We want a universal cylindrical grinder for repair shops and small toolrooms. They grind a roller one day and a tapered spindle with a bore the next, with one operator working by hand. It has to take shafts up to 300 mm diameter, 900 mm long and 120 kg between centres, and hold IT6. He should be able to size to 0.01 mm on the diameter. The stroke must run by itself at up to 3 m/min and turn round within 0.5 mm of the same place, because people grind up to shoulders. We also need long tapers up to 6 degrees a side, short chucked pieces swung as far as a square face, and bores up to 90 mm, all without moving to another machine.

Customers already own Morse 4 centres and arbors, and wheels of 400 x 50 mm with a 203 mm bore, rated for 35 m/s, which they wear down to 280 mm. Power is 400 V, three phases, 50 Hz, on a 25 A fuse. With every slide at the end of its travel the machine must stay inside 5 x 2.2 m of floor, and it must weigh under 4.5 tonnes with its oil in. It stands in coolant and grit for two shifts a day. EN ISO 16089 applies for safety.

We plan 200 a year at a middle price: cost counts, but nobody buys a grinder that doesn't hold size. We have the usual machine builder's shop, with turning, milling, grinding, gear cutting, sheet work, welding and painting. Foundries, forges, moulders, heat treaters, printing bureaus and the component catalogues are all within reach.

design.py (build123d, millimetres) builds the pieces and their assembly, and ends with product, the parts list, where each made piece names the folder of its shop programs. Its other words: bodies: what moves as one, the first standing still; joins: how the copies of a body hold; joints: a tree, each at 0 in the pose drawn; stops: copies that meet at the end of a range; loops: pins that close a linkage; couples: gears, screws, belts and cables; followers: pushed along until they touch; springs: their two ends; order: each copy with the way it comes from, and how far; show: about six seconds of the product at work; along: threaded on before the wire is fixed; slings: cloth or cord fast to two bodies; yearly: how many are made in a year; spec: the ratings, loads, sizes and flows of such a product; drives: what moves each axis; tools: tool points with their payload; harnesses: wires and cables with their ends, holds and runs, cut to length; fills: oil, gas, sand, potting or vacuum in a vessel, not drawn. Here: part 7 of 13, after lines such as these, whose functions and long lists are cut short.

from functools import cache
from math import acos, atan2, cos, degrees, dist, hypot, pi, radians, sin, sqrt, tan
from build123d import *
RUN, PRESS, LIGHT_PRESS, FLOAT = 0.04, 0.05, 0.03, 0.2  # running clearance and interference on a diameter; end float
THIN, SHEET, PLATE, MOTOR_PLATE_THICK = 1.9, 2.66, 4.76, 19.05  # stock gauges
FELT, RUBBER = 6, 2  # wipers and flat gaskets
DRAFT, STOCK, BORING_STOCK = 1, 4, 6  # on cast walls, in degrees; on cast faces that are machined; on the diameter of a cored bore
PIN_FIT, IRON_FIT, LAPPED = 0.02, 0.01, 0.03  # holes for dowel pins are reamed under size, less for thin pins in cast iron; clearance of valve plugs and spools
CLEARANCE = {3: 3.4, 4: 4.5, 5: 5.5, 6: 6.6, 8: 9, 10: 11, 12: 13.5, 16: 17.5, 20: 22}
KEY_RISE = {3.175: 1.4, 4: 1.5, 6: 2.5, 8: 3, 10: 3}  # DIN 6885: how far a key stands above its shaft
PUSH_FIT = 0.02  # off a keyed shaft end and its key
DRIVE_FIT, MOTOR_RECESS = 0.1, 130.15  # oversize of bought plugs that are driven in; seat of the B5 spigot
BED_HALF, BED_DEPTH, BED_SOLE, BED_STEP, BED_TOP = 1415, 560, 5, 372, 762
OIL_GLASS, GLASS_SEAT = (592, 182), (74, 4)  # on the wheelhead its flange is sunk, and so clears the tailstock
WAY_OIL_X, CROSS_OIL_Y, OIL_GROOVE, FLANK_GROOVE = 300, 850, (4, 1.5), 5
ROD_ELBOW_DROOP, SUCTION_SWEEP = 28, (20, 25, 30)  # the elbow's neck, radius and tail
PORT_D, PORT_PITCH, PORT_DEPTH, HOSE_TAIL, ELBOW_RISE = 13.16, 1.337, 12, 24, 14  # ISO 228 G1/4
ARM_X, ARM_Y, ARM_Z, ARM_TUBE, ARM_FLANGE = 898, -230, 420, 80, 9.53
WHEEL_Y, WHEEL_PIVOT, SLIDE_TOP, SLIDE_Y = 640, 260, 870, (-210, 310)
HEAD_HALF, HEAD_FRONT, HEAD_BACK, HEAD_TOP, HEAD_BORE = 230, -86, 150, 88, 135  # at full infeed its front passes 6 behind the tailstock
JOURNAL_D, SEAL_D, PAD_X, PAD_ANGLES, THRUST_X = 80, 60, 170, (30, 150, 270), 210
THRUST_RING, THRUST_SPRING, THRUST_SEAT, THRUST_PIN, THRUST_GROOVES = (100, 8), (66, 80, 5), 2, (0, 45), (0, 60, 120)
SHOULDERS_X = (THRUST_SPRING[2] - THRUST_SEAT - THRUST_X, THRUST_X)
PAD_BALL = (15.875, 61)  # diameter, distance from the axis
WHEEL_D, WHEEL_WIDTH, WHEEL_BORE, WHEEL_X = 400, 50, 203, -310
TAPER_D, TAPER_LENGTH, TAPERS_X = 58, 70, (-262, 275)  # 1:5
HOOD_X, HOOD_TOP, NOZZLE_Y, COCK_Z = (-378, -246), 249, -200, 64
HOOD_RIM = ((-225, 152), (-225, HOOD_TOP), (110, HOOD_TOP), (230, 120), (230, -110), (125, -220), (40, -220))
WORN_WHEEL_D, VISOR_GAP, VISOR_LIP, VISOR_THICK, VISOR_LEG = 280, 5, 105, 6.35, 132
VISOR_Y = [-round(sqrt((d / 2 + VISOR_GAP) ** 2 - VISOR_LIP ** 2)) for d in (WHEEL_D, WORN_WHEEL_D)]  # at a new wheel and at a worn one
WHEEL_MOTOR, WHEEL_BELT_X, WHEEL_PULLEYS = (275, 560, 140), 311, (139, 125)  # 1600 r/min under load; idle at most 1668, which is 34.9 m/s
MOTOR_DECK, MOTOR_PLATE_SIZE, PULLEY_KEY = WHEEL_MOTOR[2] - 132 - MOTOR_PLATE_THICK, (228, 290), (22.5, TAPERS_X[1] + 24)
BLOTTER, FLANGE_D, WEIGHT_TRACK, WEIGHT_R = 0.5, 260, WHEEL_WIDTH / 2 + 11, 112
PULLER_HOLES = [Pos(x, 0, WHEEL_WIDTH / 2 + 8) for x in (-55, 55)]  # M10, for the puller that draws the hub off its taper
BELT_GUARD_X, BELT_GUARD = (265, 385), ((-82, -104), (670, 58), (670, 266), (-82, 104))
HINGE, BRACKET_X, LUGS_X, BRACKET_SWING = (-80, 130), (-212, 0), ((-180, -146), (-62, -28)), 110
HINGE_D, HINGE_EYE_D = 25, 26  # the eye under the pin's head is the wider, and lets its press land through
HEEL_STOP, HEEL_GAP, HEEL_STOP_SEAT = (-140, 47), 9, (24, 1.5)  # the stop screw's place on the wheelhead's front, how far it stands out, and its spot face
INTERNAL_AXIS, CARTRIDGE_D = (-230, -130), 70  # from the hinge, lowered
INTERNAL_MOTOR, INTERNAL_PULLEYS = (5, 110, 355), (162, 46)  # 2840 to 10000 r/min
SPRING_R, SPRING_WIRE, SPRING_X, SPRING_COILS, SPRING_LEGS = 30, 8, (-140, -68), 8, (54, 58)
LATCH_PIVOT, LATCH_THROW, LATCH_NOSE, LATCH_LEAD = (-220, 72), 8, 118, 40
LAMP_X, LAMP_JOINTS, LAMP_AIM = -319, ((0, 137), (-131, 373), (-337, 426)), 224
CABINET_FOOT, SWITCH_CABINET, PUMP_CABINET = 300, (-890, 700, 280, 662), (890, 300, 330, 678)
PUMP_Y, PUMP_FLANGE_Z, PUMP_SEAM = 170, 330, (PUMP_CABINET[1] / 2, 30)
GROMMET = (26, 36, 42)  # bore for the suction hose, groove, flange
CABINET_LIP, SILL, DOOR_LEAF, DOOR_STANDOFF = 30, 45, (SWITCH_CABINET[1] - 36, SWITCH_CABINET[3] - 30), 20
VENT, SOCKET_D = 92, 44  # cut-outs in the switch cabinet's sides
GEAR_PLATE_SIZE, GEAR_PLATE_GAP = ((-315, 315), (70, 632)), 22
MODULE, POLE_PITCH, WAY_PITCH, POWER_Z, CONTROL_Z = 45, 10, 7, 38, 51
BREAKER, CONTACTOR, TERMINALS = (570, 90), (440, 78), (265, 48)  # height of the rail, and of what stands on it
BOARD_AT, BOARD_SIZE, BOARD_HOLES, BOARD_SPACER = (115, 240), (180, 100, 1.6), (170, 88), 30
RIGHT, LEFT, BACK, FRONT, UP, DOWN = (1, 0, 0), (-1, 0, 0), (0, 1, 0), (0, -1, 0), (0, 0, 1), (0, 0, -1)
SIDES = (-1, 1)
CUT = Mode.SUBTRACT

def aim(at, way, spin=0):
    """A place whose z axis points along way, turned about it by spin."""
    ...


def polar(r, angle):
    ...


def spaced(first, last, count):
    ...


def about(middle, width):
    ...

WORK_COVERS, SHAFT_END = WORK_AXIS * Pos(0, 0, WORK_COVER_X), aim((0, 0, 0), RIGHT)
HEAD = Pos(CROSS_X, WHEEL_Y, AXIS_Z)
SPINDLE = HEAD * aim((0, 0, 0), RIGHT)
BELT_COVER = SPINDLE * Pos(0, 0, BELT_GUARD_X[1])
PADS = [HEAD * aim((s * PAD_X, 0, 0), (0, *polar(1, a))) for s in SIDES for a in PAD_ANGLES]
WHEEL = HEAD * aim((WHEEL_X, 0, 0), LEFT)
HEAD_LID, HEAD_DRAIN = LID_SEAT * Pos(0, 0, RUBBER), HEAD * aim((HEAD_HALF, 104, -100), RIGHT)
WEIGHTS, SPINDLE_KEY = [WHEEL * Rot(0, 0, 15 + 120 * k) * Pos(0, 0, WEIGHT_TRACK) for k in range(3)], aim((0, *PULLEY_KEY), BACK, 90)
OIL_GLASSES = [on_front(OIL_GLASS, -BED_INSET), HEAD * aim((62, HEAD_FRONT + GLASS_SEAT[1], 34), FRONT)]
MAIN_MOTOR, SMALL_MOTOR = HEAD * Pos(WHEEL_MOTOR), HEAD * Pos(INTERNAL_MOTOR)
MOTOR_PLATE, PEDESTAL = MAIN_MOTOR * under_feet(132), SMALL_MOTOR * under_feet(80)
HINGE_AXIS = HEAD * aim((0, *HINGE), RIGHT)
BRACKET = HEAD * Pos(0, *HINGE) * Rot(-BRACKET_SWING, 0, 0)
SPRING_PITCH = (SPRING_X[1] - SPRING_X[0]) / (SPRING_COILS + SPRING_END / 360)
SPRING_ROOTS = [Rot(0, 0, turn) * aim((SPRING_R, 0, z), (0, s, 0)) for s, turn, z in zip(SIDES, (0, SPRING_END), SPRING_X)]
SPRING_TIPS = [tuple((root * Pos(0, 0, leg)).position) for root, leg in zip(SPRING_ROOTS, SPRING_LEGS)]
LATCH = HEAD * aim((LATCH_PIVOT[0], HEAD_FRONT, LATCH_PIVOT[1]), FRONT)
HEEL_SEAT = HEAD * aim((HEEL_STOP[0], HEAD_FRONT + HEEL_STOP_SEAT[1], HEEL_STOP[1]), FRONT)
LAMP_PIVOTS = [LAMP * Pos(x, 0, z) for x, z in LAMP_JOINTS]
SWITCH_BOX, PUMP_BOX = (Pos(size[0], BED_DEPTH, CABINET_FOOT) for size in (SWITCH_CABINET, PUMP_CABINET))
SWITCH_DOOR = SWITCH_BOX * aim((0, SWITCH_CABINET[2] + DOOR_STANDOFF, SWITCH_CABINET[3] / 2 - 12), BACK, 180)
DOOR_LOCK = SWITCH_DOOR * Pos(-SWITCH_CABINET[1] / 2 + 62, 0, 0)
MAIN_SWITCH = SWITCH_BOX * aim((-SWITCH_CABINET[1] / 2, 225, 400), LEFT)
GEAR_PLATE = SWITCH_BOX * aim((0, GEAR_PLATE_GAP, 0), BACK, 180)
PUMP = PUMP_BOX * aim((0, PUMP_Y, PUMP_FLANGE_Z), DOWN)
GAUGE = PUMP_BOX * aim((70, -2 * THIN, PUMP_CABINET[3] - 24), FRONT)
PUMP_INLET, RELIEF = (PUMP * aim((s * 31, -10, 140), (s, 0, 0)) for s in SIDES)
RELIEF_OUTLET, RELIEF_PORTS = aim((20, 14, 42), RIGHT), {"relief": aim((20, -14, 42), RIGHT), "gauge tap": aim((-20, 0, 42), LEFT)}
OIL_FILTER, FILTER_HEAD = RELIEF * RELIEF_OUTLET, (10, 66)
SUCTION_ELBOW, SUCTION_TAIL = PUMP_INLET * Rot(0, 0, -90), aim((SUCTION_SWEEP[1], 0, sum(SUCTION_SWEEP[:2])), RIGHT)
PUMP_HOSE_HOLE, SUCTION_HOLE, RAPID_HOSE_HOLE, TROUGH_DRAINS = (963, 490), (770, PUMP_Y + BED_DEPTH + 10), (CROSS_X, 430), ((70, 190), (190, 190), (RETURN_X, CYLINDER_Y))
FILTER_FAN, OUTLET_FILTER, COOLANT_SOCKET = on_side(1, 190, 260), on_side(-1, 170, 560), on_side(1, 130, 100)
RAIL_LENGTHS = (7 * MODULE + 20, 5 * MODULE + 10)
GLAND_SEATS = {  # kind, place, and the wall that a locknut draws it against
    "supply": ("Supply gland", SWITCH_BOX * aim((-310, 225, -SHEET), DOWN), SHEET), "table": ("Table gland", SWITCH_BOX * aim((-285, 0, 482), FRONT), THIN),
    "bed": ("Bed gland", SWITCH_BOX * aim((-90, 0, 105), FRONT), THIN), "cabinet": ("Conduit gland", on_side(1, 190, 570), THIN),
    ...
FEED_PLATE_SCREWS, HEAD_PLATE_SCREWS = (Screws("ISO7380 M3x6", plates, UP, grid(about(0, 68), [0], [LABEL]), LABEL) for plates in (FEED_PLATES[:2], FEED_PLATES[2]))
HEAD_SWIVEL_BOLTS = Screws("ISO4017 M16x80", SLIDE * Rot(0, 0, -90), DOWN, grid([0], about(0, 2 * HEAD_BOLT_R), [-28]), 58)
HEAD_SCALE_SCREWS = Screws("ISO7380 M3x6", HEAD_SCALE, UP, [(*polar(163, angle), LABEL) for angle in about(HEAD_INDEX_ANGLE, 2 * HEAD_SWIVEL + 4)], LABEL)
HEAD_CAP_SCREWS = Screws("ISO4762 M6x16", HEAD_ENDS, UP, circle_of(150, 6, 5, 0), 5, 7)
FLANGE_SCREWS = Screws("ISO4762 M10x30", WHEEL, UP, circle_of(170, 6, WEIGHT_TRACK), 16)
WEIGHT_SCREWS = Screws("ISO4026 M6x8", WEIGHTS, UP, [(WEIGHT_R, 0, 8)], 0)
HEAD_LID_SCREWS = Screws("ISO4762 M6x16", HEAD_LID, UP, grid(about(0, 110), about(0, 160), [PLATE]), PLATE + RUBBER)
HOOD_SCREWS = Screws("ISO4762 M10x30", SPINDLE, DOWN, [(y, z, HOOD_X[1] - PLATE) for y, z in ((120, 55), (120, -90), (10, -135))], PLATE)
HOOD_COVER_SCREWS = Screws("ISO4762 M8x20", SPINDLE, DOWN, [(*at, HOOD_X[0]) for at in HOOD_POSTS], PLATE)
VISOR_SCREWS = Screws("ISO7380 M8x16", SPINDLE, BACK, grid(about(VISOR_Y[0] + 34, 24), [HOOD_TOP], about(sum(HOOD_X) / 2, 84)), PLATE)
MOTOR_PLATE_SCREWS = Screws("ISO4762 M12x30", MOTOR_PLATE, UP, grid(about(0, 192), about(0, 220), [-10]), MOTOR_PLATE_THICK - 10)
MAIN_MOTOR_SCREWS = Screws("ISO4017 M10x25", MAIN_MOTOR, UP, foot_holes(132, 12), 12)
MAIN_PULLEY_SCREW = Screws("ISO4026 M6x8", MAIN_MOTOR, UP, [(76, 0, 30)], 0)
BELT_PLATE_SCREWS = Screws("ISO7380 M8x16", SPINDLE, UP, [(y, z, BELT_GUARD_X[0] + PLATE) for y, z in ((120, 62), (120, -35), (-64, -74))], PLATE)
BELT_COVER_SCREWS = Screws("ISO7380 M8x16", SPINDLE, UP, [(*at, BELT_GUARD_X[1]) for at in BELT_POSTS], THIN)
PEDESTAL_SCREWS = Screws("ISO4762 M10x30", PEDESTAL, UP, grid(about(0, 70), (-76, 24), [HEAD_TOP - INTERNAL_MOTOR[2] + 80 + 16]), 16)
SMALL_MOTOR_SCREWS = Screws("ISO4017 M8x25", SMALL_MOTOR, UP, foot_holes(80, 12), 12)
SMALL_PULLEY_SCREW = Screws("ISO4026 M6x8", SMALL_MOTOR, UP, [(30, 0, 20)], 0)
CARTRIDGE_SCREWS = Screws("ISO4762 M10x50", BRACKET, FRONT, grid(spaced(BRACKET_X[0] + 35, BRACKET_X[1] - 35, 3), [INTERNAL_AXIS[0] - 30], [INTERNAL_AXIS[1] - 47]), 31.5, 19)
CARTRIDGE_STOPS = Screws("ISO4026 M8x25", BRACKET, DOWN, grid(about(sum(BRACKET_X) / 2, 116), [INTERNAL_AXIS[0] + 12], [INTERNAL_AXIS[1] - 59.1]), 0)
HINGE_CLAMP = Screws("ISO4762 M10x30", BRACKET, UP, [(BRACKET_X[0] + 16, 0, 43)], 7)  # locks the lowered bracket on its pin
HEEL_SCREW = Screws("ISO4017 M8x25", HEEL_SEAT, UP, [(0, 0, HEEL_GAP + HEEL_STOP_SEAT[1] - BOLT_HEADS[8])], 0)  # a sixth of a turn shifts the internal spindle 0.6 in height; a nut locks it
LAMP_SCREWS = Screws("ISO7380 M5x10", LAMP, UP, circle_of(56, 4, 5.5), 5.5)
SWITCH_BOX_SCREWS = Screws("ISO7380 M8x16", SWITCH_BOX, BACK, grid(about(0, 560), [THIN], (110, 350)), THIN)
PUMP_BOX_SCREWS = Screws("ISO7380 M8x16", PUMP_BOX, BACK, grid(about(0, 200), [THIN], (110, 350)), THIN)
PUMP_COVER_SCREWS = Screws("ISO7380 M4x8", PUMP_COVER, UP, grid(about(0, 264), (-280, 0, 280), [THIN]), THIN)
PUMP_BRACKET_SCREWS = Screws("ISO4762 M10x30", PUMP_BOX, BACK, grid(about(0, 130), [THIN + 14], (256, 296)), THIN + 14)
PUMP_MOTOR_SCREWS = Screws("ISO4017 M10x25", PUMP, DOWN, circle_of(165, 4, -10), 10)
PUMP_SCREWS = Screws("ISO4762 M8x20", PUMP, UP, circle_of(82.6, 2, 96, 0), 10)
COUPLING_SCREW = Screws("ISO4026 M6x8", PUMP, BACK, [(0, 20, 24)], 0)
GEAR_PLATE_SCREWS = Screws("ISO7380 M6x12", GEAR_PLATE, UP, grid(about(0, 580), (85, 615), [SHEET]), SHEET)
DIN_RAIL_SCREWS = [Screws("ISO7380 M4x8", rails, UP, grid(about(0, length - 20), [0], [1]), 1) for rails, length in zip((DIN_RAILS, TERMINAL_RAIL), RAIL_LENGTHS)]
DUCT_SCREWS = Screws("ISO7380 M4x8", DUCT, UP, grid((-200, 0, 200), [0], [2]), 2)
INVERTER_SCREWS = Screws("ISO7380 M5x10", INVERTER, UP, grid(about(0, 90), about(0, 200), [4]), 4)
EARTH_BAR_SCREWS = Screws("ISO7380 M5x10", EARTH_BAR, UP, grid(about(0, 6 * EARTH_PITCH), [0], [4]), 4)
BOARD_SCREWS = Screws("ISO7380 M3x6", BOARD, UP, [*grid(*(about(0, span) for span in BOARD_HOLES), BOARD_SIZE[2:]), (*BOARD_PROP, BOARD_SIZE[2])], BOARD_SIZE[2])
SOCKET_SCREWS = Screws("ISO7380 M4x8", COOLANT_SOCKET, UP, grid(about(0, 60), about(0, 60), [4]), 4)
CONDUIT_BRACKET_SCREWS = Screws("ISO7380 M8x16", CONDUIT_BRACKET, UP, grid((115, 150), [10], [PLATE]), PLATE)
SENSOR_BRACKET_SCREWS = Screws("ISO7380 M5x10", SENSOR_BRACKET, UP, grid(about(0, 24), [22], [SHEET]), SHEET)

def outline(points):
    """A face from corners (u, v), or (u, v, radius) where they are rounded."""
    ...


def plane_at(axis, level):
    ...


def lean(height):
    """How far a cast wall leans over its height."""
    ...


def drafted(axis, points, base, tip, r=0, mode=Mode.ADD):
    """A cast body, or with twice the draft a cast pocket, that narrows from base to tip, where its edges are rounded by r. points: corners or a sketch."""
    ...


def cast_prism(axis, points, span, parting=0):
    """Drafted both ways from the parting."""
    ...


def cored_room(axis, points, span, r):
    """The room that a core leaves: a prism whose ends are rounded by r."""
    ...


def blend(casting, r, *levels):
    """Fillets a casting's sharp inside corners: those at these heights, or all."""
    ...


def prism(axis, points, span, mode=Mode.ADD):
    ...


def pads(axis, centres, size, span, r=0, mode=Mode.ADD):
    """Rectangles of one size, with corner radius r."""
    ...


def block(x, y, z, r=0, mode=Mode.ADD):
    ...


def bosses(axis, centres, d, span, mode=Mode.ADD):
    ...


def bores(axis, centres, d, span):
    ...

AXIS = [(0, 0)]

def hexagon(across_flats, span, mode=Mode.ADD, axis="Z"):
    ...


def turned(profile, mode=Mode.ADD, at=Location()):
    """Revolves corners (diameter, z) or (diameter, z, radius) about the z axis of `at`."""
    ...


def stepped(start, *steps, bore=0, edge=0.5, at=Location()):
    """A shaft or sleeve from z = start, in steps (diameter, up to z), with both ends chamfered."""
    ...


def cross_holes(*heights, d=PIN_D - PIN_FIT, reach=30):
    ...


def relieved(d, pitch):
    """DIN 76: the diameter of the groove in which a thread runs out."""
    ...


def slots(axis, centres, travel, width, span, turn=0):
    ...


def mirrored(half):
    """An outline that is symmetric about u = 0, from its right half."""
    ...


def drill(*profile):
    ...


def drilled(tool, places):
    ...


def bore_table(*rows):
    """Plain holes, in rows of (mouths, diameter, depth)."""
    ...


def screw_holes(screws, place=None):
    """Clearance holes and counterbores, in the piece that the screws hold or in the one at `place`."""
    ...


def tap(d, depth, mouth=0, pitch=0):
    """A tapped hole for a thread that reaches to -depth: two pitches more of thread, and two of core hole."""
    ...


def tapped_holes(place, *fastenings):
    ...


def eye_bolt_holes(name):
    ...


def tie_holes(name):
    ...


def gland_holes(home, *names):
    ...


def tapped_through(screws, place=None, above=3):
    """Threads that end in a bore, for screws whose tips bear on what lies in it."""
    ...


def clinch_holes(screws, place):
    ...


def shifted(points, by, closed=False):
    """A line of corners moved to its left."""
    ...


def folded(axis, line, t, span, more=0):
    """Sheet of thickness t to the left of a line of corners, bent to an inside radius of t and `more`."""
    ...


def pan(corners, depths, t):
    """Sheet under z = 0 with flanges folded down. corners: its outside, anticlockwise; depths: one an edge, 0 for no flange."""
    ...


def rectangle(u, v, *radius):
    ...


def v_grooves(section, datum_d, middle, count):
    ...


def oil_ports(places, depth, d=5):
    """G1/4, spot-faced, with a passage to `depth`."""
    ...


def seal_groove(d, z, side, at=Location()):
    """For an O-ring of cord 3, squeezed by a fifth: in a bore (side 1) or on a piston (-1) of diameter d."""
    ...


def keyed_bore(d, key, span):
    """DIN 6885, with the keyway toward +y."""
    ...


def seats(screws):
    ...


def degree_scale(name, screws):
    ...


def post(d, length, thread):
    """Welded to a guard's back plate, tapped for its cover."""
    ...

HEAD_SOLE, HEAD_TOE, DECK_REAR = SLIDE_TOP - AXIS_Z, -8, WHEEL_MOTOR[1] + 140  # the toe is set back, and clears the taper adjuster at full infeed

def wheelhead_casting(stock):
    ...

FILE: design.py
def make_wheelhead_housing():
    with BuildPart() as housing:
        add(wheelhead_casting(0))
        split(bisect_by=plane_at("Z", HEAD_SOLE))
        bores("X", AXIS, HEAD_BORE, (-HEAD_HALF, HEAD_HALF))
        bores("X", [HINGE], HINGE_D, (-HEAD_HALF, 0))
        drilled(drill((30, 240), (30, 94), (20, 94), (20, 60)), [HEAD.inverse() * place for place in PADS])
        drilled(drill(GLASS_SEAT, (GLASS_SEAT[0], 0), (36, 0), (36, -16)), [HEAD.inverse() * OIL_GLASSES[1]])
        drilled(drill((PORT_D, 0), (PORT_D, -14), (11.8, -14), (11.8, -104)), [HEAD.inverse() * HEAD_DRAIN])  # G1/4
        bores(HEAD.inverse() * HINGE_AXIS * SPRING_ROOTS[0], AXIS, SPRING_WIRE + 0.2, (0, SPRING_LEGS[0] + 1))
        drilled(tap(8, 12), [HEAD.inverse() * LATCH])
        bore_table(([HEAD.inverse() * HEEL_SEAT * Pos(0, 0, HEEL_STOP_SEAT[1])], *HEEL_STOP_SEAT))
        bores("Z", [(0, WHEEL_PIVOT)], 80, (HEAD_SOLE, HEAD_SOLE + 22))
        eye_bolt_holes("Wheelhead housing")
        tie_holes("Wheelhead housing")
        tapped_holes(HEAD, CONDUIT_BRACKET_SCREWS, SENSOR_BRACKET_SCREWS, HEEL_SCREW)
        screw_holes(HEAD_SWIVEL_BOLTS, HEAD)
        tapped_holes(HEAD, HEAD_CAP_SCREWS, HEAD_LID_SCREWS, HOOD_SCREWS, BELT_PLATE_SCREWS, MOTOR_PLATE_SCREWS, PEDESTAL_SCREWS, HEAD_SCALE_SCREWS, HEAD_PLATE_SCREWS)
    return housing.part


def make_wheelhead_scale():
    return degree_scale("Wheelhead scale", HEAD_SCALE_SCREWS)


def make_drain_plug():
    with BuildPart() as plug:
        stepped(-12, (PORT_D, 0), (18, 3))
        hexagon(6, (-4, 3), CUT)
    return plug.part


def taper(start, way, length=TAPER_LENGTH):
    """Corners of a 1:5 spindle taper."""
    return [(TAPER_D, start), (TAPER_D - length / 5, start + way * length)]


SPINDLE_THREADS = [(x + s * (TAPER_LENGTH + 3), x + s * (TAPER_LENGTH + 22)) for s, x in zip(SIDES, TAPERS_X)]  # M30x1.5


def make_spindle_key():
    with BuildPart() as key:
        with BuildSketch():
            SlotOverall(28, 8)
        extrude(amount=7)
    return key.part


def make_wheel_spindle():
    neck = relieved(30, 1.5)
    ends = [[(JOURNAL_D - 4, s * (PAD_X - 40)), (JOURNAL_D - RUN, s * (PAD_X - 36)), (JOURNAL_D - RUN, shoulder), (SEAL_D, shoulder), (SEAL_D, x), *taper(x, s),
             (neck, x + s * TAPER_LENGTH), (neck, start), (30, start), (30, end), (27, end + 2 * s), (0, end + 2 * s)] for s, shoulder, x, (start, end) in zip(SIDES, SHOULDERS_X, TAPERS_X, SPINDLE_THREADS)]
    with BuildPart() as spindle:
        turned(ends[0][::-1] + ends[1])
        add(SPINDLE_KEY * make_spindle_key(), mode=CUT)
    return spindle.part


def make_bearing_pad():
    """Tilts on the ball of its screw, and draws a wedge of oil under the journal."""
    with BuildPart() as pad:
        bosses("X", AXIS, 120, (-30, 30))
        bores("X", AXIS, JOURNAL_D, (-30, 30))
        prism("X", [(0, 0), polar(100, 50), polar(100, 130)], (-30, 30), Mode.INTERSECT)
        with Locations((0, 0, PAD_BALL[1])):
            Sphere(PAD_BALL[0] / 2, mode=CUT)
    return pad.part


def make_pad_screw():
    with BuildPart() as screw:
        turned([(0, PAD_BALL[1]), PAD_BALL, (PAD_BALL[0], 67), (20, 69), (20, 84), (0, 84)])
        with Locations((0, 0, PAD_BALL[1])):
            Sphere(PAD_BALL[0] / 2, -90, 0, align=None)
        block((-11, 11), about(0, 3.5), (80, 84), mode=CUT)
    return screw.part


def make_lock_screw():
    """Jams the pad's screw; it lies under the oil, and is set with thread sealant."""
    with BuildPart() as screw:
        stepped(84, (20, 92), (relieved(20, 1.5), 95), (28, 100))
        hexagon(10, (94, 100), CUT)
        bores("Z", AXIS, 9.9, (92, 100))
    return screw.part


def make_bearing_cap():
    inner = THRUST_X - HEAD_HALF
    with BuildPart() as cap:
        stepped(inner, (HEAD_BORE - RUN, 0), (166, 12), bore=SEAL_D + 2)
        bores("Z", AXIS, THRUST_RING[0], (inner, inner + THRUST_RING[1]))
        bores("Z", AXIS, THRUST_SPRING[1] + 0.2, (inner, inner + THRUST_RING[1] + THRUST_SEAT))  # centres the wave spring
        bores("Z", [THRUST_PIN], 4 - IRON_FIT, (inner, inner + 18))
        bores("Z", AXIS, 80, (2, 12))
        seal_groove(HEAD_BORE, -7, -1)
        screw_holes(HEAD_CAP_SCREWS)
    return cap.part


def ring(bore, d, length):
    with BuildPart() as sleeve:
        stepped(0, (d, length), bore=bore, edge=0)
    return sleeve.part


def make_thrust_ring():
    """Slides in its cap, where a pin keeps it from turning; grooves lead the oil over its face."""
    d, thick = THRUST_RING
    with BuildPart() as washer:
        stepped(0, (d - FLOAT, thick), bore=SEAL_D + 2)
        for angle in THRUST_GROOVES:
            slots("Z", AXIS, d, OIL_GROOVE[0], (0, OIL_GROOVE[1]), angle)
        bores("Z", [THRUST_PIN], CLEARANCE[4], (0, thick))
    return washer.part


def make_wheelhead_lid():
    with BuildPart() as lid:
        pads("Z", AXIS, (130, 180), (0, PLATE), 10)
        bores("Z", AXIS, 20, (0, PLATE))
        screw_holes(HEAD_LID_SCREWS)
    return lid.part


def make_lid_gasket():
    with BuildPart() as gasket:
        pads("Z", AXIS, (130, 180), (0, RUBBER), 10)
        pads("Z", AXIS, (86, 136), (0, RUBBER), 15, CUT)
        bores("Z", seats(HEAD_LID_SCREWS), CLEARANCE[6], (0, RUBBER))
    return gasket.part


def make_filler_cap():
    with BuildPart() as cap:
        stepped(-10, (20, 0), (52, 18), edge=2)
    return cap.part


def make_wheel_hub():
    half, mouth = WHEEL_WIDTH / 2, WHEEL_X - TAPERS_X[0]
    with BuildPart() as hub:
        turned([*taper(mouth, 1, TAPER_LENGTH + 2), (80, half - 1), (80, half + 8), (140 - RUN, half + 8), (140 - RUN, half - 6), (WHEEL_BORE - 0.1, half - 6), (WHEEL_BORE - 0.1, -half - BLOTTER),
                (FLANGE_D, -half - BLOTTER), (FLANGE_D, -half - 12), (200, -half - 18), (90, -half - 18), (90, mouth)])
        tapped_holes(WHEEL, FLANGE_SCREWS)
        drilled(tap(10, 15), PULLER_HOLES)
    return hub.part


def make_wheel_flange():
    """The balance weights slide round under the lip of its rim."""
    half = WHEEL_WIDTH / 2
    with BuildPart() as flange:
        turned([(140, half - 5), (WHEEL_BORE - 0.1, half - 5), (WHEEL_BORE - 0.1, half + BLOTTER), (FLANGE_D, half + BLOTTER), (FLANGE_D, WEIGHT_TRACK + 8, 3), (240, WEIGHT_TRACK + 8),
                (240, WEIGHT_TRACK + 4), (246, WEIGHT_TRACK + 4), (246, WEIGHT_TRACK), (140, WEIGHT_TRACK)])
        screw_holes(FLANGE_SCREWS)
    return flange.part


def make_balance_weight():
    """Its set screw lifts the toe against the lip."""
    with BuildPart() as weight:
        stepped(FLOAT, (245.8, 4), (239.6, 8), bore=208, edge=0)
        block((0, FLANGE_D), about(0, 40), (0, 8), mode=Mode.INTERSECT)
        tapped_through(WEIGHT_SCREWS)
    return weight.part


def make_spindle_pulley():
    with BuildPart() as pulley:
        turned([*taper(TAPERS_X[1], 1, TAPER_LENGTH + 2), (WHEEL_PULLEYS[1] + 5.5, TAPERS_X[1] + TAPER_LENGTH + 2), (WHEEL_PULLEYS[1] + 5.5, TAPERS_X[1])])
        v_grooves("SPA", WHEEL_PULLEYS[1], WHEEL_BELT_X, 4)
        block(about(0, 8), (0, PULLEY_KEY[0] + 7.5), (TAPERS_X[1], TAPERS_X[1] + TAPER_LENGTH + 2), mode=CUT)
    return pulley.part


def make_wheel_motor_pulley():
    with BuildPart() as pulley:
        stepped(2, (WHEEL_PULLEYS[0] + 5.5, 70), (76, 84))
        v_grooves("SPA", WHEEL_PULLEYS[0], WHEEL_BELT_X - WHEEL_MOTOR[0], 4)
        keyed_bore(38, 10, (0, 84))
        tapped_through(MAIN_PULLEY_SCREW, MAIN_MOTOR * SHAFT_END, 10)
    return pulley.part


def make_motor_plate():
    """Slides back on its slots to tension the belts; the screws lie beside the motor's feet, where a key reaches them."""
    with BuildPart() as plate:
        pads("Z", AXIS, MOTOR_PLATE_SIZE, (-MOTOR_PLATE_THICK, 0), 8)
        slots("Z", seats(MOTOR_PLATE_SCREWS), 30, CLEARANCE[12], (-MOTOR_PLATE_THICK, 0), 90)
        slots("Z", seats(MOTOR_PLATE_SCREWS), 30, 20, (-10, 0), 90)
        tapped_holes(MOTOR_PLATE, MAIN_MOTOR_SCREWS)
        tie_holes("Motor plate")
    return plate.part


def make_belt_guard_plate():
    span = (BELT_GUARD_X[0], BELT_GUARD_X[0] + PLATE)
    with BuildPart() as plate:
        prism("Z", [(*corner, 4) for corner in shifted(BELT_GUARD, THIN + 0.5, closed=True)], span)
        bores("Z", AXIS, 70, span)
        slots("Z", [WHEEL_MOTOR[1:]], 30, 100, span)
        screw_holes(BELT_PLATE_SCREWS)
    return plate.part


def make_belt_guard_post():
    return post(20, BELT_GUARD_X[1] - THIN - BELT_GUARD_X[0] - PLATE, 8)


BELT_GUARD_DEPTH = BELT_GUARD_X[1] - BELT_GUARD_X[0]


def make_belt_guard():
    with BuildPart() as guard:
        pan(BELT_GUARD, [BELT_GUARD_DEPTH, 0] * 2, THIN)
        screw_holes(BELT_COVER_SCREWS, BELT_COVER)
    return guard.part


BELT_GUARD_INSIDE = shifted(BELT_GUARD, THIN + 0.4, closed=True)
BELT_GUARD_ENDS = [BELT_COVER, BELT_COVER * Pos(BELT_GUARD[1][0] - BELT_GUARD[0][0] - THIN, BELT_GUARD_INSIDE[1][1] - BELT_GUARD_INSIDE[0][1], 0)]


def make_belt_guard_nose():
    """Welded in between the guard's flanges; a second one shuts its rear end."""
    front = BELT_GUARD[0][0]
    with BuildPart() as end:
        prism("X", rectangle([z for _, z in BELT_GUARD_INSIDE[::3]], (-BELT_GUARD_DEPTH, -THIN), THIN), (front, front + THIN))
    return end.part


def hood_side(z):
    prism("Z", [HOOD_RIM[0], *((*corner, 2 * PLATE) for corner in HOOD_RIM[1:-1]), HOOD_RIM[-1], (-50, -150, 30), (-105, -75, 30), (-105, 80, 30)], (z, z + PLATE))


def make_hood_back():
    with BuildPart() as plate:
        hood_side(HOOD_X[1] - PLATE)
        bores("Z", AXIS, 70, HOOD_X)
        screw_holes(HOOD_SCREWS)
    return plate.part


def make_hood_rim():
    with BuildPart() as rim:
        folded("Z", HOOD_RIM[::-1], PLATE, (HOOD_X[0] + PLATE, HOOD_X[1] - PLATE))
        bores("Y", [(NOZZLE_Y, WHEEL_X)], 20.96, (HOOD_TOP - PLATE, HOOD_TOP))  # G1/2
        tapped_through(LAMP_SCREWS, SPINDLE)
        (front, _, left), (rear, _, right) = seats(VISOR_SCREWS)[::3]
        rear += VISOR_Y[1] - VISOR_Y[0]
        slots("Y", [((front + rear) / 2, z) for z in (left, right)], rear - front, CLEARANCE[VISOR_SCREWS.d], (HOOD_TOP - PLATE, HOOD_TOP))
    return rim.part


def make_hood_visor():
    """The hood's inner front wall. It is slid back under the roof as the wheel wears, so that its lip stays 5 off the wheel."""
    roof = HOOD_TOP - PLATE - VISOR_THICK
    with BuildPart() as visor:
        folded("Z", [(VISOR_Y[0], VISOR_LIP), (VISOR_Y[0], roof), (VISOR_Y[0] + VISOR_LEG, roof)], VISOR_THICK, (HOOD_X[0] + PLATE + 1, HOOD_X[1] - PLATE - 1), VISOR_THICK / 2)
        tapped_through(VISOR_SCREWS)
    return visor.part


def make_hood_post():
    return post(20, HOOD_X[1] - HOOD_X[0] - 2 * PLATE, 8)


def make_hood_cover():
    with BuildPart() as cover:
        hood_side(HOOD_X[0])
        bores("Z", AXIS, 170, HOOD_X)
        screw_holes(HOOD_COVER_SCREWS)
    return cover.part

def make_hood_dome():
    line = [(0, 36), (52, 36), (88, 0), (100, 0)]
    with BuildPart() as dome:
        turned([(2 * r, z, bend) for (r, z), bend in zip(line + shifted(line, THIN)[::-1], (0, 20, 6 + THIN, 0, 0, 6, 20 + THIN, 0))])
    return dome.part


def make_coolant_cock():
    """Angle ball valve G1/2 with a hose tail toward the rear."""
    with BuildPart() as cock:
        stepped(-14, (20.96, 0), (30, 44), (40, 84))
        stepped(0, (26, 36), (19, 75), at=aim((0, 0, COCK_Z), BACK))
        bosses("X", [(0, COCK_Z)], 30, (-34, 34))
        bores("Z", AXIS, 12, (-14, COCK_Z))
        bores("Z", AXIS, 16, (-14, 4))
        bores("Y", [(0, COCK_Z)], 15, (-6, 75))
        bores("X", [(0, COCK_Z)], 16, (14, 20))
        bores("X", [(0, COCK_Z)], 10, (14, 34))
    return cock.part


def make_cock_handle():
    with BuildPart() as handle:
        stepped(14, (16 - RUN, 20 - FLOAT), (10 - RUN, 34 + FLOAT), (26, 52), edge=1)
        pads("Z", [(0, 22)], (12, 70), (42, 50), 5)
    return handle.part


def make_coolant_nozzle():
    """Its ball joints hold by friction; it is bent after the wheel as that wears, and its mouth is as wide as the wheel."""
    pitch, top, foot, mouth = 15, -14, -134, -172
    with BuildPart() as nozzle:
        turned([(0, 4), (16, 4), *(corner for z in range(top, foot, -pitch) for corner in ((16, z), (22, z - pitch + 3))), (16, foot), (0, foot)])
        for span, wall, mode in (((foot + 2, mouth), 2, Mode.ADD), ((foot, mouth), 0, CUT)):
            for z, wide, thick in zip(span, (12, WHEEL_WIDTH), (12, 3)):
                with BuildSketch(Plane.XY.offset(z)):
                    Rectangle(wide + 2 * wall, thick + 2 * wall)
            loft(mode=mode)
        bores("Z", AXIS, 11, (foot, 4))
    return nozzle.part


def make_lamp_foot():
    with BuildPart() as foot:
        turned([(0, 0), (72, 0), (72, LAMP_SCREWS.grip), (40, LAMP_SCREWS.grip), (36, 50, 5), (22, 58), (22, LAMP_JOINTS[0][1] - 14), (0, LAMP_JOINTS[0][1] - 14)])
        bosses("Y", LAMP_JOINTS[:2], 42, (-14, 0))
        bosses(aim((LAMP_JOINTS[0][0], -7, LAMP_JOINTS[0][1]), LAMP_PIVOTS[1].position - LAMP_PIVOTS[0].position), AXIS, 12, (0, dist(*LAMP_JOINTS[:2])))
        bosses("Y", LAMP_JOINTS[:2], 16, (-24, 14))
        bosses("Y", LAMP_JOINTS[1:2], 24, (14, 20))
        screw_holes(LAMP_SCREWS)
    return foot.part


def make_lamp_head():
    """The upper arm with the shade, about the elbow."""
    wrist = LAMP_PIVOTS[2].position - LAMP_PIVOTS[1].position
    shade = aim(wrist + Vector(0, 7, 0), (polar(1, LAMP_AIM)[0], 0, polar(1, LAMP_AIM)[1]))
    with BuildPart() as head:
        bosses("Y", [(0, 0), (wrist.X, wrist.Z)], 42, (0.1, 13.9))
        bosses(aim((0, 7, 0), wrist), AXIS, 12, (0, wrist.length))
        turned([(0, 10), (30, 10), (34, 30), (112, 40, 12), (119, 84), (126, 84), (126, 92), (120, 92), (120, 100), (130, 100), (130, 112), (122, 112), (122, 122), (104, 122), (104, 136), (80, 136), (80, 152),
                (70, 152), (70, 148), (0, 148)], at=shade)
        bores("Y", AXIS, 16 + RUN, (0, 14))
    return head.part


# ---------------------------------------------------------------- Internal grinding attachment


HEEL, BRACKET_MIDDLE = HEAD_FRONT - HEEL_GAP - HINGE[0], sum(BRACKET_X) / 2
BELLY = aim((BRACKET_MIDDLE, HEEL, -92), (0, *polar(1, -66)))
LATCH_RELIEF = rectangle((BRACKET_X[0] - 30, LUGS_X[0][0]), (-130, -42), 6.4)
FORK, FORK_X = [(60, 60), (-56, 60), (-56, 12), (-42, 0), (-42, -30), (-20, -54), (60, -54)], (LUGS_X[0][0] - 1, LUGS_X[1][1] + 1)


def bracket_core():
    """The hollow of the arm, which the four holes in its belly bear."""
    with BuildPart() as core:
        add(BELLY * cored_room("X", rectangle((2, 126), (-84, -28), 10), about(0, 176), 6))
        bosses(BELLY, [(x, v) for x in about(4, 100) for v in (33, 95)], 48, (-40, 5))
        pads(BELLY, [(0, 104)], (184, 60), (-14, 5), 10)
    return core.part


def bracket_casting():
    """Drawn lowered, about its hinge: the milled heel then bears on the stop screw, which sets the spindle to centre height."""
    y, z = INTERNAL_AXIS
    with BuildSketch() as side:
        add(outline([(0, 39), (-37, 39, 6), (-47, 7, 4), (-64, 7, 10), (y - 49, z + 59, 8), (y - 49, z - 61, 5), (y + 42, z - 61, 8), (y + 52, z - 34, 8), (HEEL + 3, -91, 4),
                     (HEEL + 3, -20), (0, 0)]))
        with Locations((0, 1.5)):
            Circle(37.5)
    with BuildPart() as casting:
        cast_prism("X", side.sketch, BRACKET_X, BRACKET_MIDDLE)
        prism("X", FORK, FORK_X, CUT)
        drafted(BRACKET.inverse() * LATCH * SHAFT_END, rectangle(about(LATCH_NOSE, 24), about(5, 10.8), 3), 6, 18, mode=CUT)  # pocket for the latch
        add(bracket_core(), mode=CUT)
        bores("X", [INTERNAL_AXIS], CARTRIDGE_D - BORING_STOCK, about(BRACKET_MIDDLE, 240))
    return casting.part


def make_internal_bracket():
    y, z = INTERNAL_AXIS
    with BuildPart() as bracket:
        add(bracket_casting())
        split(bisect_by=plane_at("Z", 36), keep=Keep.BOTTOM)
        block(BRACKET_X, (HEEL, 0), (-110, -42), mode=CUT)
        prism("Y", LATCH_RELIEF, (HEEL - 20, 0), CUT)  # clears the latch
        for d, end in zip((HINGE_D, HINGE_EYE_D), BRACKET_X):
            bores("X", AXIS, d, (BRACKET_MIDDLE, end))
        drilled(drill((SPRING_WIRE + 0.2, 0), (SPRING_WIRE + 0.2, SPRING_LEGS[1] + 1), (0.2, SPRING_LEGS[1] + 3.4)), [BRACKET.inverse() * HINGE_AXIS * SPRING_ROOTS[1]])
        bores("X", [INTERNAL_AXIS], CARTRIDGE_D, BRACKET_X)
        block(BRACKET_X, about(y, 3), (z - 70, z), mode=CUT)
        screw_holes(CARTRIDGE_SCREWS)
        tapped_holes(BRACKET, CARTRIDGE_SCREWS)
        drilled(drill((CARTRIDGE_STOPS.d, 3), (CARTRIDGE_STOPS.d, -32)), CARTRIDGE_STOPS.local)
        drilled(drill((HINGE_CLAMP.d, 0), (HINGE_CLAMP.d, -34)), HINGE_CLAMP.local)
    return bracket.part


def make_bracket_spring():
    """Torsion spring: lowered, it bears 48 of the bracket's 65 Nm; a hand on the spindle's housing lifts with 105 N at most."""
    with BuildPart() as spring:
        with BuildLine():
            coils = Helix(SPRING_PITCH, SPRING_X[1] - SPRING_X[0], SPRING_R, (0, 0, SPRING_X[0]))
            Line(SPRING_TIPS[0], coils @ 0)
            Line(coils @ 1, SPRING_TIPS[1])
        with BuildSketch(Plane(SPRING_TIPS[0], z_dir=BACK)):
            Circle(SPRING_WIRE / 2)
        sweep()
    return spring.part


def make_hinge_pin():
    with BuildPart() as pin:
        stepped(BRACKET_X[0], (HINGE_D - RUN, LUGS_X[1][0]), (HINGE_D + LIGHT_PRESS, LUGS_X[1][1] + 0.5), (HINGE_EYE_D - RUN, BRACKET_X[1] + FLOAT),
                (36, BRACKET_X[1] + 4), edge=1)  # its head stays out of the flat belt's track
    return pin.part


LATCH_BEVEL = Pos(8, LATCH_NOSE, 5 + ARM_FLANGE / 2) * Rot(0, LATCH_LEAD, 0)


def make_bracket_latch():
    """The rising bracket pushes its bevelled nose aside; its hanging tail then swings the nose into the pocket."""
    with BuildPart() as latch:
        prism("Z", [(-9, -12, 6), (6, -32, 6), (30, -32, 6), (36, 8, 8), (8, 8, 6), (8, LATCH_NOSE - 7, 2.5), (16, LATCH_NOSE - 7, 2), (16, LATCH_NOSE + 7, 2), (-7, LATCH_NOSE + 7, 4)], about(5, ARM_FLANGE))
        pads(LATCH_BEVEL, AXIS, (30, 30), (0, 10), mode=CUT)
        bores("Z", AXIS, 10, (0, 10))
    return latch.part


def make_cartridge():
    with BuildPart() as sleeve:
        stepped(BRACKET_X[0] - 6, (CARTRIDGE_D, BRACKET_X[1] + 8), bore=30, edge=2)
    return sleeve.part


def make_cartridge_shaft():
    """The quill screws into its nose, and the flat belt is laid on, once the bracket is down."""
    with BuildPart() as shaft:
        stepped(BRACKET_X[0] - 16, (40, BRACKET_X[0] - 6 - FLOAT), (30 - RUN, BRACKET_X[1] + 8 + FLOAT), (INTERNAL_PULLEYS[1], INTERNAL_MOTOR[0] + 50))
        bores("Z", AXIS, 14, (BRACKET_X[0] - 16, BRACKET_X[0] + 20))
    return shaft.part


PEDESTAL_SOLE, PEDESTAL_HOLLOW, PEDESTAL_TRAVEL = HEAD_TOP - INTERNAL_MOTOR[2] + 80, (about(0, 72), (-48, -4)), 10


def pedestal_casting():
    with BuildPart() as casting:
        cast_prism("X", rectangle((-92, 40), (PEDESTAL_SOLE - STOCK, PEDESTAL_SOLE + 16.5), 3), about(0, 104))
        cast_prism("X", [(-60, PEDESTAL_SOLE), (8, PEDESTAL_SOLE), (8, -90, 30), (62, -15), (-60, -15)], about(0, 96))
        cast_prism("X", rectangle(about(0, 157), (-21, STOCK), 3), about(0, 136))
        blend(casting, 3)
        block(*PEDESTAL_HOLLOW, (PEDESTAL_SOLE - STOCK, STOCK), 8, CUT)
    return casting.part


def make_motor_pedestal():
    """Slides back on its slots, which stretches the flat belt by up to 1 percent."""
    with BuildPart() as pedestal:
        add(pedestal_casting())
        block((-100, 100), (-100, 100), (PEDESTAL_SOLE, 0), mode=Mode.INTERSECT)
        slots("Z", seats(PEDESTAL_SCREWS), PEDESTAL_TRAVEL, CLEARANCE[10], (PEDESTAL_SOLE, PEDESTAL_SOLE + 17), 90)
        tapped_holes(PEDESTAL, SMALL_MOTOR_SCREWS)
    return pedestal.part


def flat_pulley_dish():
    d = INTERNAL_PULLEYS[0]
    turned([(d - 13, 60), (d - 17, 14, 4), (47, 14, 4), (43, 60)], CUT)


def make_flat_pulley():
    d = INTERNAL_PULLEYS[0]
    with BuildPart() as pulley:
        turned([(0, 2), (d - 1, 2), (d, 20), (d, 34), (d - 1, 52), (d - 30, 52), (d - 30, 40), (0, 40)])
        flat_pulley_dish()
        keyed_bore(19, 6, (0, 40))
        tapped_through(SMALL_PULLEY_SCREW, SMALL_MOTOR * SHAFT_END, 4)
        bores("Y", [(0, 30)], 8, (40, d))
    return pulley.part


# ---------------------------------------------------------------- Cabinets


def cabinet_plan(size):
    """Back and sides, with a lip on each side of the opening."""
    half, depth = size[1] / 2, size[2]
    return [(CABINET_LIP - half, depth), (-half, depth), (-half, 0), (half, 0), (half, depth), (half - CABINET_LIP, depth)]


def cabinet_floor(size):
    with BuildPart() as floor:
        block(about(0, size[1]), (0, size[2]), (-SHEET, 0), 2 * THIN)
    return floor.part


def cabinet_lid(size, rim):
    with BuildPart() as lid:
        pan(rectangle(about(0, size[1] + 4 * THIN), (-2 * THIN, size[2] + 2 * THIN)), [rim] * 4, THIN)
    return lid.part


def make_switch_cabinet():
    with BuildPart() as shell:
        folded("Z", cabinet_plan(SWITCH_CABINET), THIN, (0, SWITCH_CABINET[3] - THIN))
        screw_holes(SWITCH_BOX_SCREWS)
        bores(SWITCH_BOX.inverse() * MAIN_SWITCH, AXIS, 22.5, (-THIN, 0))
        gland_holes(SWITCH_BOX, "table", "bed", "cabinet")
        for place in (FILTER_FAN, OUTLET_FILTER):
            pads(SWITCH_BOX.inverse() * place, AXIS, (VENT, VENT), (-THIN, 0), mode=CUT)
        bores(SWITCH_BOX.inverse() * COOLANT_SOCKET, AXIS, SOCKET_D + 1, (-THIN, 0))
        clinch_holes(SOCKET_SCREWS, SWITCH_BOX)
    return shell.part


def make_switch_cabinet_floor():
    with BuildPart() as floor:
        add(cabinet_floor(SWITCH_CABINET))
        gland_holes(SWITCH_BOX, "supply")
    return floor.part


def make_cabinet_sill():
    with BuildPart() as sill:
        pads("Z", AXIS, (SWITCH_CABINET[1] - 2 * CABINET_LIP, SILL), (0, THIN))
    return sill.part


def make_switch_cabinet_lid():
    return cabinet_lid(SWITCH_CABINET, 24)


def make_cabinet_door():
    with BuildPart() as leaf:
        pan(rectangle(*(about(0, size) for size in DOOR_LEAF)), [DOOR_STANDOFF - 1] * 4, THIN)
        bores(SWITCH_DOOR.inverse() * DOOR_LOCK, AXIS, 22, (-THIN, 0))
    return leaf.part


def make_door_seal():
    """As squeezed between the door and the cabinet's lips and sills."""
    with BuildPart() as seal:
        for inset, r, mode in ((4, 10, Mode.ADD), (12, 2, CUT)):
            pads("Z", AXIS, [size - 2 * inset for size in DOOR_LEAF], (-DOOR_STANDOFF, -THIN), r, mode)
    return seal.part


def make_hinge_foot():
    with BuildPart() as half:
        stepped(-40, (14, 0), (8 - RUN, 25))
        block(about(0, 6), (-9, 0), (-39, -1))
    return half.part


def make_hinge_top():
    with BuildPart() as half:
        stepped(0, (14, 40))
        block((0, 7), (-3, 6), (1, 39))
        bores("Z", AXIS, 8, (0, 26))
    return half.part


def make_lock_housing():
    with BuildPart() as housing:
        stepped(-18, (22, 0), (28, 5), bore=12)
    return housing.part


def make_lock_barrel():
    with BuildPart() as barrel:
        stepped(-22, (16, -18 - FLOAT), (12 - RUN, 5 + FLOAT), (16, 8))
        pads("Z", AXIS, (8, 8), (-25.9, -22))
        block(about(0, 6), about(0, 30), (7, 22), 2)
        bores("Z", AXIS, 5, (-26, -13))
    return barrel.part


def make_lock_tongue():
    with BuildPart() as tongue:
        block((-42, 9), about(0, 18), (-26, -22), 4)
        pads("Z", AXIS, (8.1, 8.1), (-26, -22), mode=CUT)
    return tongue.part


def make_gear_plate():
    with BuildPart() as plate:
        block(*GEAR_PLATE_SIZE, (0, SHEET), 5)
        bores("Z", [tuple((GEAR_PLATE.inverse() * GLAND_SEATS[name][1]).position) for name in ("table", "bed")], 46, (0, SHEET))
        screw_holes(GEAR_PLATE_SCREWS)
        tapped_holes(GEAR_PLATE, *DIN_RAIL_SCREWS, DUCT_SCREWS, INVERTER_SCREWS, EARTH_BAR_SCREWS)
        bores(Pos(BOARD_AT), seats(BOARD_SCREWS), BOARD_SCREWS.d, (0, SHEET))
        tie_holes("Gear plate")
    return plate.part


def make_gear_plate_post():
    return ring(6, 16, GEAR_PLATE_GAP - THIN)


def make_pump_cabinet():
    with BuildPart() as shell:
        folded("Z", [*cabinet_plan(PUMP_CABINET)[:4], PUMP_SEAM], THIN, (0, PUMP_CABINET[3] - THIN))
        screw_holes(PUMP_BOX_SCREWS)
        screw_holes(PUMP_BRACKET_SCREWS)
        clinch_holes(PUMP_COVER_SCREWS, PUMP_BOX)
        bores(PUMP_BOX.inverse() * GAUGE, AXIS, 24, (-10, 0))
        bores("Y", [(PUMP_HOSE_HOLE[0] - PUMP_CABINET[0], PUMP_HOSE_HOLE[1] - CABINET_FOOT)], 60, (0, THIN))
        gland_holes(PUMP_BOX, "pump cabinet")
    return shell.part


def make_pump_cabinet_side():
    with BuildPart() as side:
        folded("Z", [PUMP_SEAM, *cabinet_plan(PUMP_CABINET)[4:]], THIN, (0, PUMP_CABINET[3] - THIN))
        clinch_holes(PUMP_COVER_SCREWS, PUMP_BOX)
    return side.part


def make_pump_cabinet_floor():
    with BuildPart() as floor:
        add(cabinet_floor(PUMP_CABINET))
        bores("Z", [(SUCTION_HOLE[0] - PUMP_CABINET[0], SUCTION_HOLE[1] - BED_DEPTH)], GROMMET[1], (-SHEET, 0))
    return floor.part


def make_grommet():
    bore, groove, flange = GROMMET
    with BuildPart() as grommet:
        stepped(-SHEET - 3, (flange, -SHEET), (groove, 0), (flange, 3), bore=bore, edge=1.5)
    return grommet.part


def make_pump_cabinet_lid():
    with BuildPart() as lid:
        add(cabinet_lid(PUMP_CABINET, 44))
        bores((PUMP_BOX * Pos(0, 0, PUMP_CABINET[3])).inverse() * GAUGE, AXIS, PORT_D, (-THIN, 0))
    return lid.part


def make_pump_cover():
    with BuildPart() as cover:
        pads("Z", AXIS, (PUMP_CABINET[1] - 12, PUMP_CABINET[3] - 52), (0, THIN), 5)
        slots("Z", [(0, 90 + 18 * k) for k in range(10)], 160, 6, (0, THIN))
        screw_holes(PUMP_COVER_SCREWS)
    return cover.part


def pump_bracket_casting(stock):
    """Bell housing, IEC 80 B5 to SAE AA, with a foot on the bed's back; moulded from the motor's flange."""
    pump, parting = PUMP_BOX.inverse() * PUMP, PUMP_FLANGE_Z + STOCK
    with BuildPart() as casting:
        drafted("Z", rectangle(about(0, 174), (THIN - 5, THIN + 18), 4), parting, PUMP_FLANGE_Z - 86 - STOCK)
        drafted("Z", rectangle(about(0, 30), (THIN + 5, PUMP_Y - 44)), parting, PUMP_FLANGE_Z - 76, 4)
        turned([(0, -STOCK), (201, -STOCK), (200, 18, 3), (115, 18, 5), (115 - 2 * lean(68 + stock), 86 + stock), (0, 86 + stock)], at=pump)
        blend(casting, 2.5)
        drilled(drill((44, 100), (44, 70), (84, 70, 5), (84, -10)), [pump])
    return casting.part


def make_pump_bracket():
    with BuildPart() as bracket:
        add(pump_bracket_casting(0))
        block((-110, 110), (THIN, 300), (0, PUMP_FLANGE_Z), mode=Mode.INTERSECT)
        drilled(drill((50.8, 90), (50.8, 4), (MOTOR_RECESS, 4), (MOTOR_RECESS, 0)), [PUMP_BOX.inverse() * PUMP])
        for s in SIDES:
            block((s * 44, s * 110), (THIN + 14, THIN + 40), (200, 311), 9.5, CUT)
        screw_holes(PUMP_BRACKET_SCREWS)
        tapped_holes(PUMP_BOX, PUMP_MOTOR_SCREWS, PUMP_SCREWS)
    return bracket.part


PUMP_SHAFT = (12.7, 3.175)  # SAE AA: diameter and key
COUPLING_HUBS = ((19, 6, (13.5, 38.5)), (*PUMP_SHAFT, (54, 79)))


def make_pump_coupling():
    """Two keyed hubs; their jaws and the elastic spider fill the gap between them."""
    gap = COUPLING_HUBS[0][2][1], COUPLING_HUBS[1][2][0]
    with BuildPart() as coupling:
        stepped(gap[0], (38, gap[0] + 2), (40, gap[1] - 2), (38, gap[1]), bore=20, edge=0)
        for d, key, span in COUPLING_HUBS:
            bosses("Z", AXIS, 40, span)
            keyed_bore(d, key, span)
        tapped_through(COUPLING_SCREW)
    return coupling.part


def make_pump():
    with BuildPart() as pump:
        pads("Z", AXIS, (106, 64), (86, 96), 28)
        pads("Z", [(0, -10)], (62, 88), (96, 180), 14)
        bosses("Z", AXIS, 50.8, (80, 86))
        bores("Z", AXIS, 12.8, (80, 150))
        bores("Z", AXIS, 24, (112, 126))
        drilled(drill((20.96, 0), (20.96, -14)), [PUMP.inverse() * place for place in (PUMP_INLET, RELIEF)])  # G1/2
        screw_holes(PUMP_SCREWS)
    return pump.part


def make_pump_shaft():
    d, key = PUMP_SHAFT
    with BuildPart() as shaft:
        stepped(59, (d - PUSH_FIT, 112 + FLOAT), (24 - FLOAT, 126 - FLOAT), (d - PUSH_FIT, 150 - FLOAT))
        block(about(0, key - PUSH_FIT), (0, d / 2 + KEY_RISE[key]), (61, 77))
    return shaft.part


def hose_fitting(*tails):
    """G1/4: straight, or with tails at right angles."""
    with BuildPart() as fitting:
        stepped(-10, (PORT_D, 0), (16, 5 if tails else HOSE_TAIL))
        hexagon(19, (0, 6))
        if tails:
            pads("Z", AXIS, (18, 18), (0, ELBOW_RISE + 8), 3)
        for way in tails:
            stepped(0, (14, HOSE_TAIL), at=aim((0, 0, ELBOW_RISE), way))
        for way in tails:
            bores(aim((0, 0, ELBOW_RISE), way), AXIS, 7, (0, HOSE_TAIL))
        bores("Z", AXIS, 8, (-10, ELBOW_RISE + 5 if tails else HOSE_TAIL))
    return fitting.part


def make_suction_elbow():
    """A swept hose end."""
    neck, radius, tail = SUCTION_SWEEP
    with BuildPart() as elbow:
        stepped(-12, (20.96, 0), (28, 8), (19, neck), bore=15, edge=0)
        with BuildSketch(Plane.XY.offset(neck)):
            Circle(19 / 2)
            Circle(15 / 2, mode=CUT)
        revolve(axis=Axis((radius, 0, neck), BACK), revolution_arc=90)
        stepped(0, (19, tail), bore=15, edge=0, at=SUCTION_TAIL)
    return elbow.part


def make_coolant_nipple():
    with BuildPart() as nipple:
        stepped(-12, (20.96, 0), (28, 8), (19, 34), bore=15)
    return nipple.part


def make_strainer():
    with BuildPart() as strainer:
        stepped(-140, (29, -16), (33.25, 0), (19, 44))
        hexagon(41, (0, 12))
        bores("Z", AXIS, 15, (-134, 44))
        cross_holes(*spaced(-120, -36, 5), d=12)
    return strainer.part


def make_relief_valve():
    with BuildPart() as valve:
        stepped(-12, (20.96, 0), (28, 24))
        pads("Z", AXIS, (40, 60), (22, 62), 3)
        stepped(0, (24, 50), (32, 68), edge=1.5, at=aim((0, 0, 42), BACK))
        bores("Z", AXIS, 12, (-12, 48))
        oil_ports([RELIEF_OUTLET, *RELIEF_PORTS.values()], 26, 8)
    return valve.part


def make_oil_filter():
    """All oil for the valves and the ways passes it. Its bowl hangs down, and unscrews with the element."""
    middle, outlet = sum(FILTER_HEAD) / 2, FILTER_HEAD[1]
    with BuildPart() as oil_filter:
        stepped(-10, (PORT_D, 0), (18, FILTER_HEAD[0]), edge=0)
        pads("Z", AXIS, (26, 56), FILTER_HEAD, 4)
        turned([(0, 13), (52, 13), (52, 105, 12), (0, 105)], at=aim((0, 0, middle), RIGHT))
        hexagon(19, (105, 113), axis=aim((0, 0, middle), RIGHT))
        oil_ports([Pos(0, 0, outlet)], outlet + 10, 8)
        turned([(0, 0), (20, 0), (20, 16), (44, 16), (44, 100, 8), (0, 100)], CUT, aim((0, 0, middle), RIGHT))
    return oil_filter.part


def make_gauge():
    with BuildPart() as gauge:
        turned([(0, -16), (PORT_D, -16), (PORT_D, 0), (40, 0), (40, 22, 2), (34, 22), (34, 20), (0, 20)])
    return gauge.part


def make_gauge_coupling():
    with BuildPart() as coupling:
        hexagon(19, (-32, -THIN))
        bores("Z", AXIS, PORT_D, (-32, 0))  # G1/4
    return coupling.part


# ---------------------------------------------------------------- Switchgear


def din_rail(k):
    """EN 60715, 35 x 7.5."""
    with BuildPart() as rail:
        prism("X", mirrored([(13.5, 0), (13.5, 6.5), (17.5, 6.5), (17.5, 7.5), (12.5, 7.5), (12.5, 1)]), about(0, RAIL_LENGTHS[k]))
        screw_holes(DIN_RAIL_SCREWS[k])
    return rail.part


POLES = (-POLE_PITCH, 0, POLE_PITCH)


def rail_device(span, height, depth, poles=POLES):
    """A case that hooks behind the lips of a rail, with a screw terminal above and below for each pole."""
    shoulder, nose = 0.75 * depth, min(22.5, height / 2 - 12)
    prism("X", mirrored([(17.5, 7.5), (17.5, 6.4), (16.8, 6.4), (16.8, 4), (height / 2, 4), (height / 2, shoulder), (nose, shoulder), (nose, depth)]), span)
    for s in SIDES:
        bores("Y", [(x, POWER_Z) for x in poles], 3, (s * height / 2, s * (height / 2 - 9)))
        bores("Z", [(x, s * (height / 2 - 6)) for x in poles], 4.5, (shoulder - 3, shoulder))


def make_motor_breaker():
    with BuildPart() as breaker:
        rail_device(about(0, MODULE - FLOAT), BREAKER[1], 78)
        bosses("Z", [(0, 4)], 30, (78, 81))
        pads("Z", [(0, 4)], (8, 30), (81, 92), 3)
        bores("Z", [(-13, -15)], 9, (76, 78))
    return breaker.part


def make_contactor():
    with BuildPart() as contactor:
        rail_device(about(0, MODULE - FLOAT), CONTACTOR[1], 86)
        pads("Z", AXIS, (12, 8), (83, 86), mode=CUT)
    return contactor.part
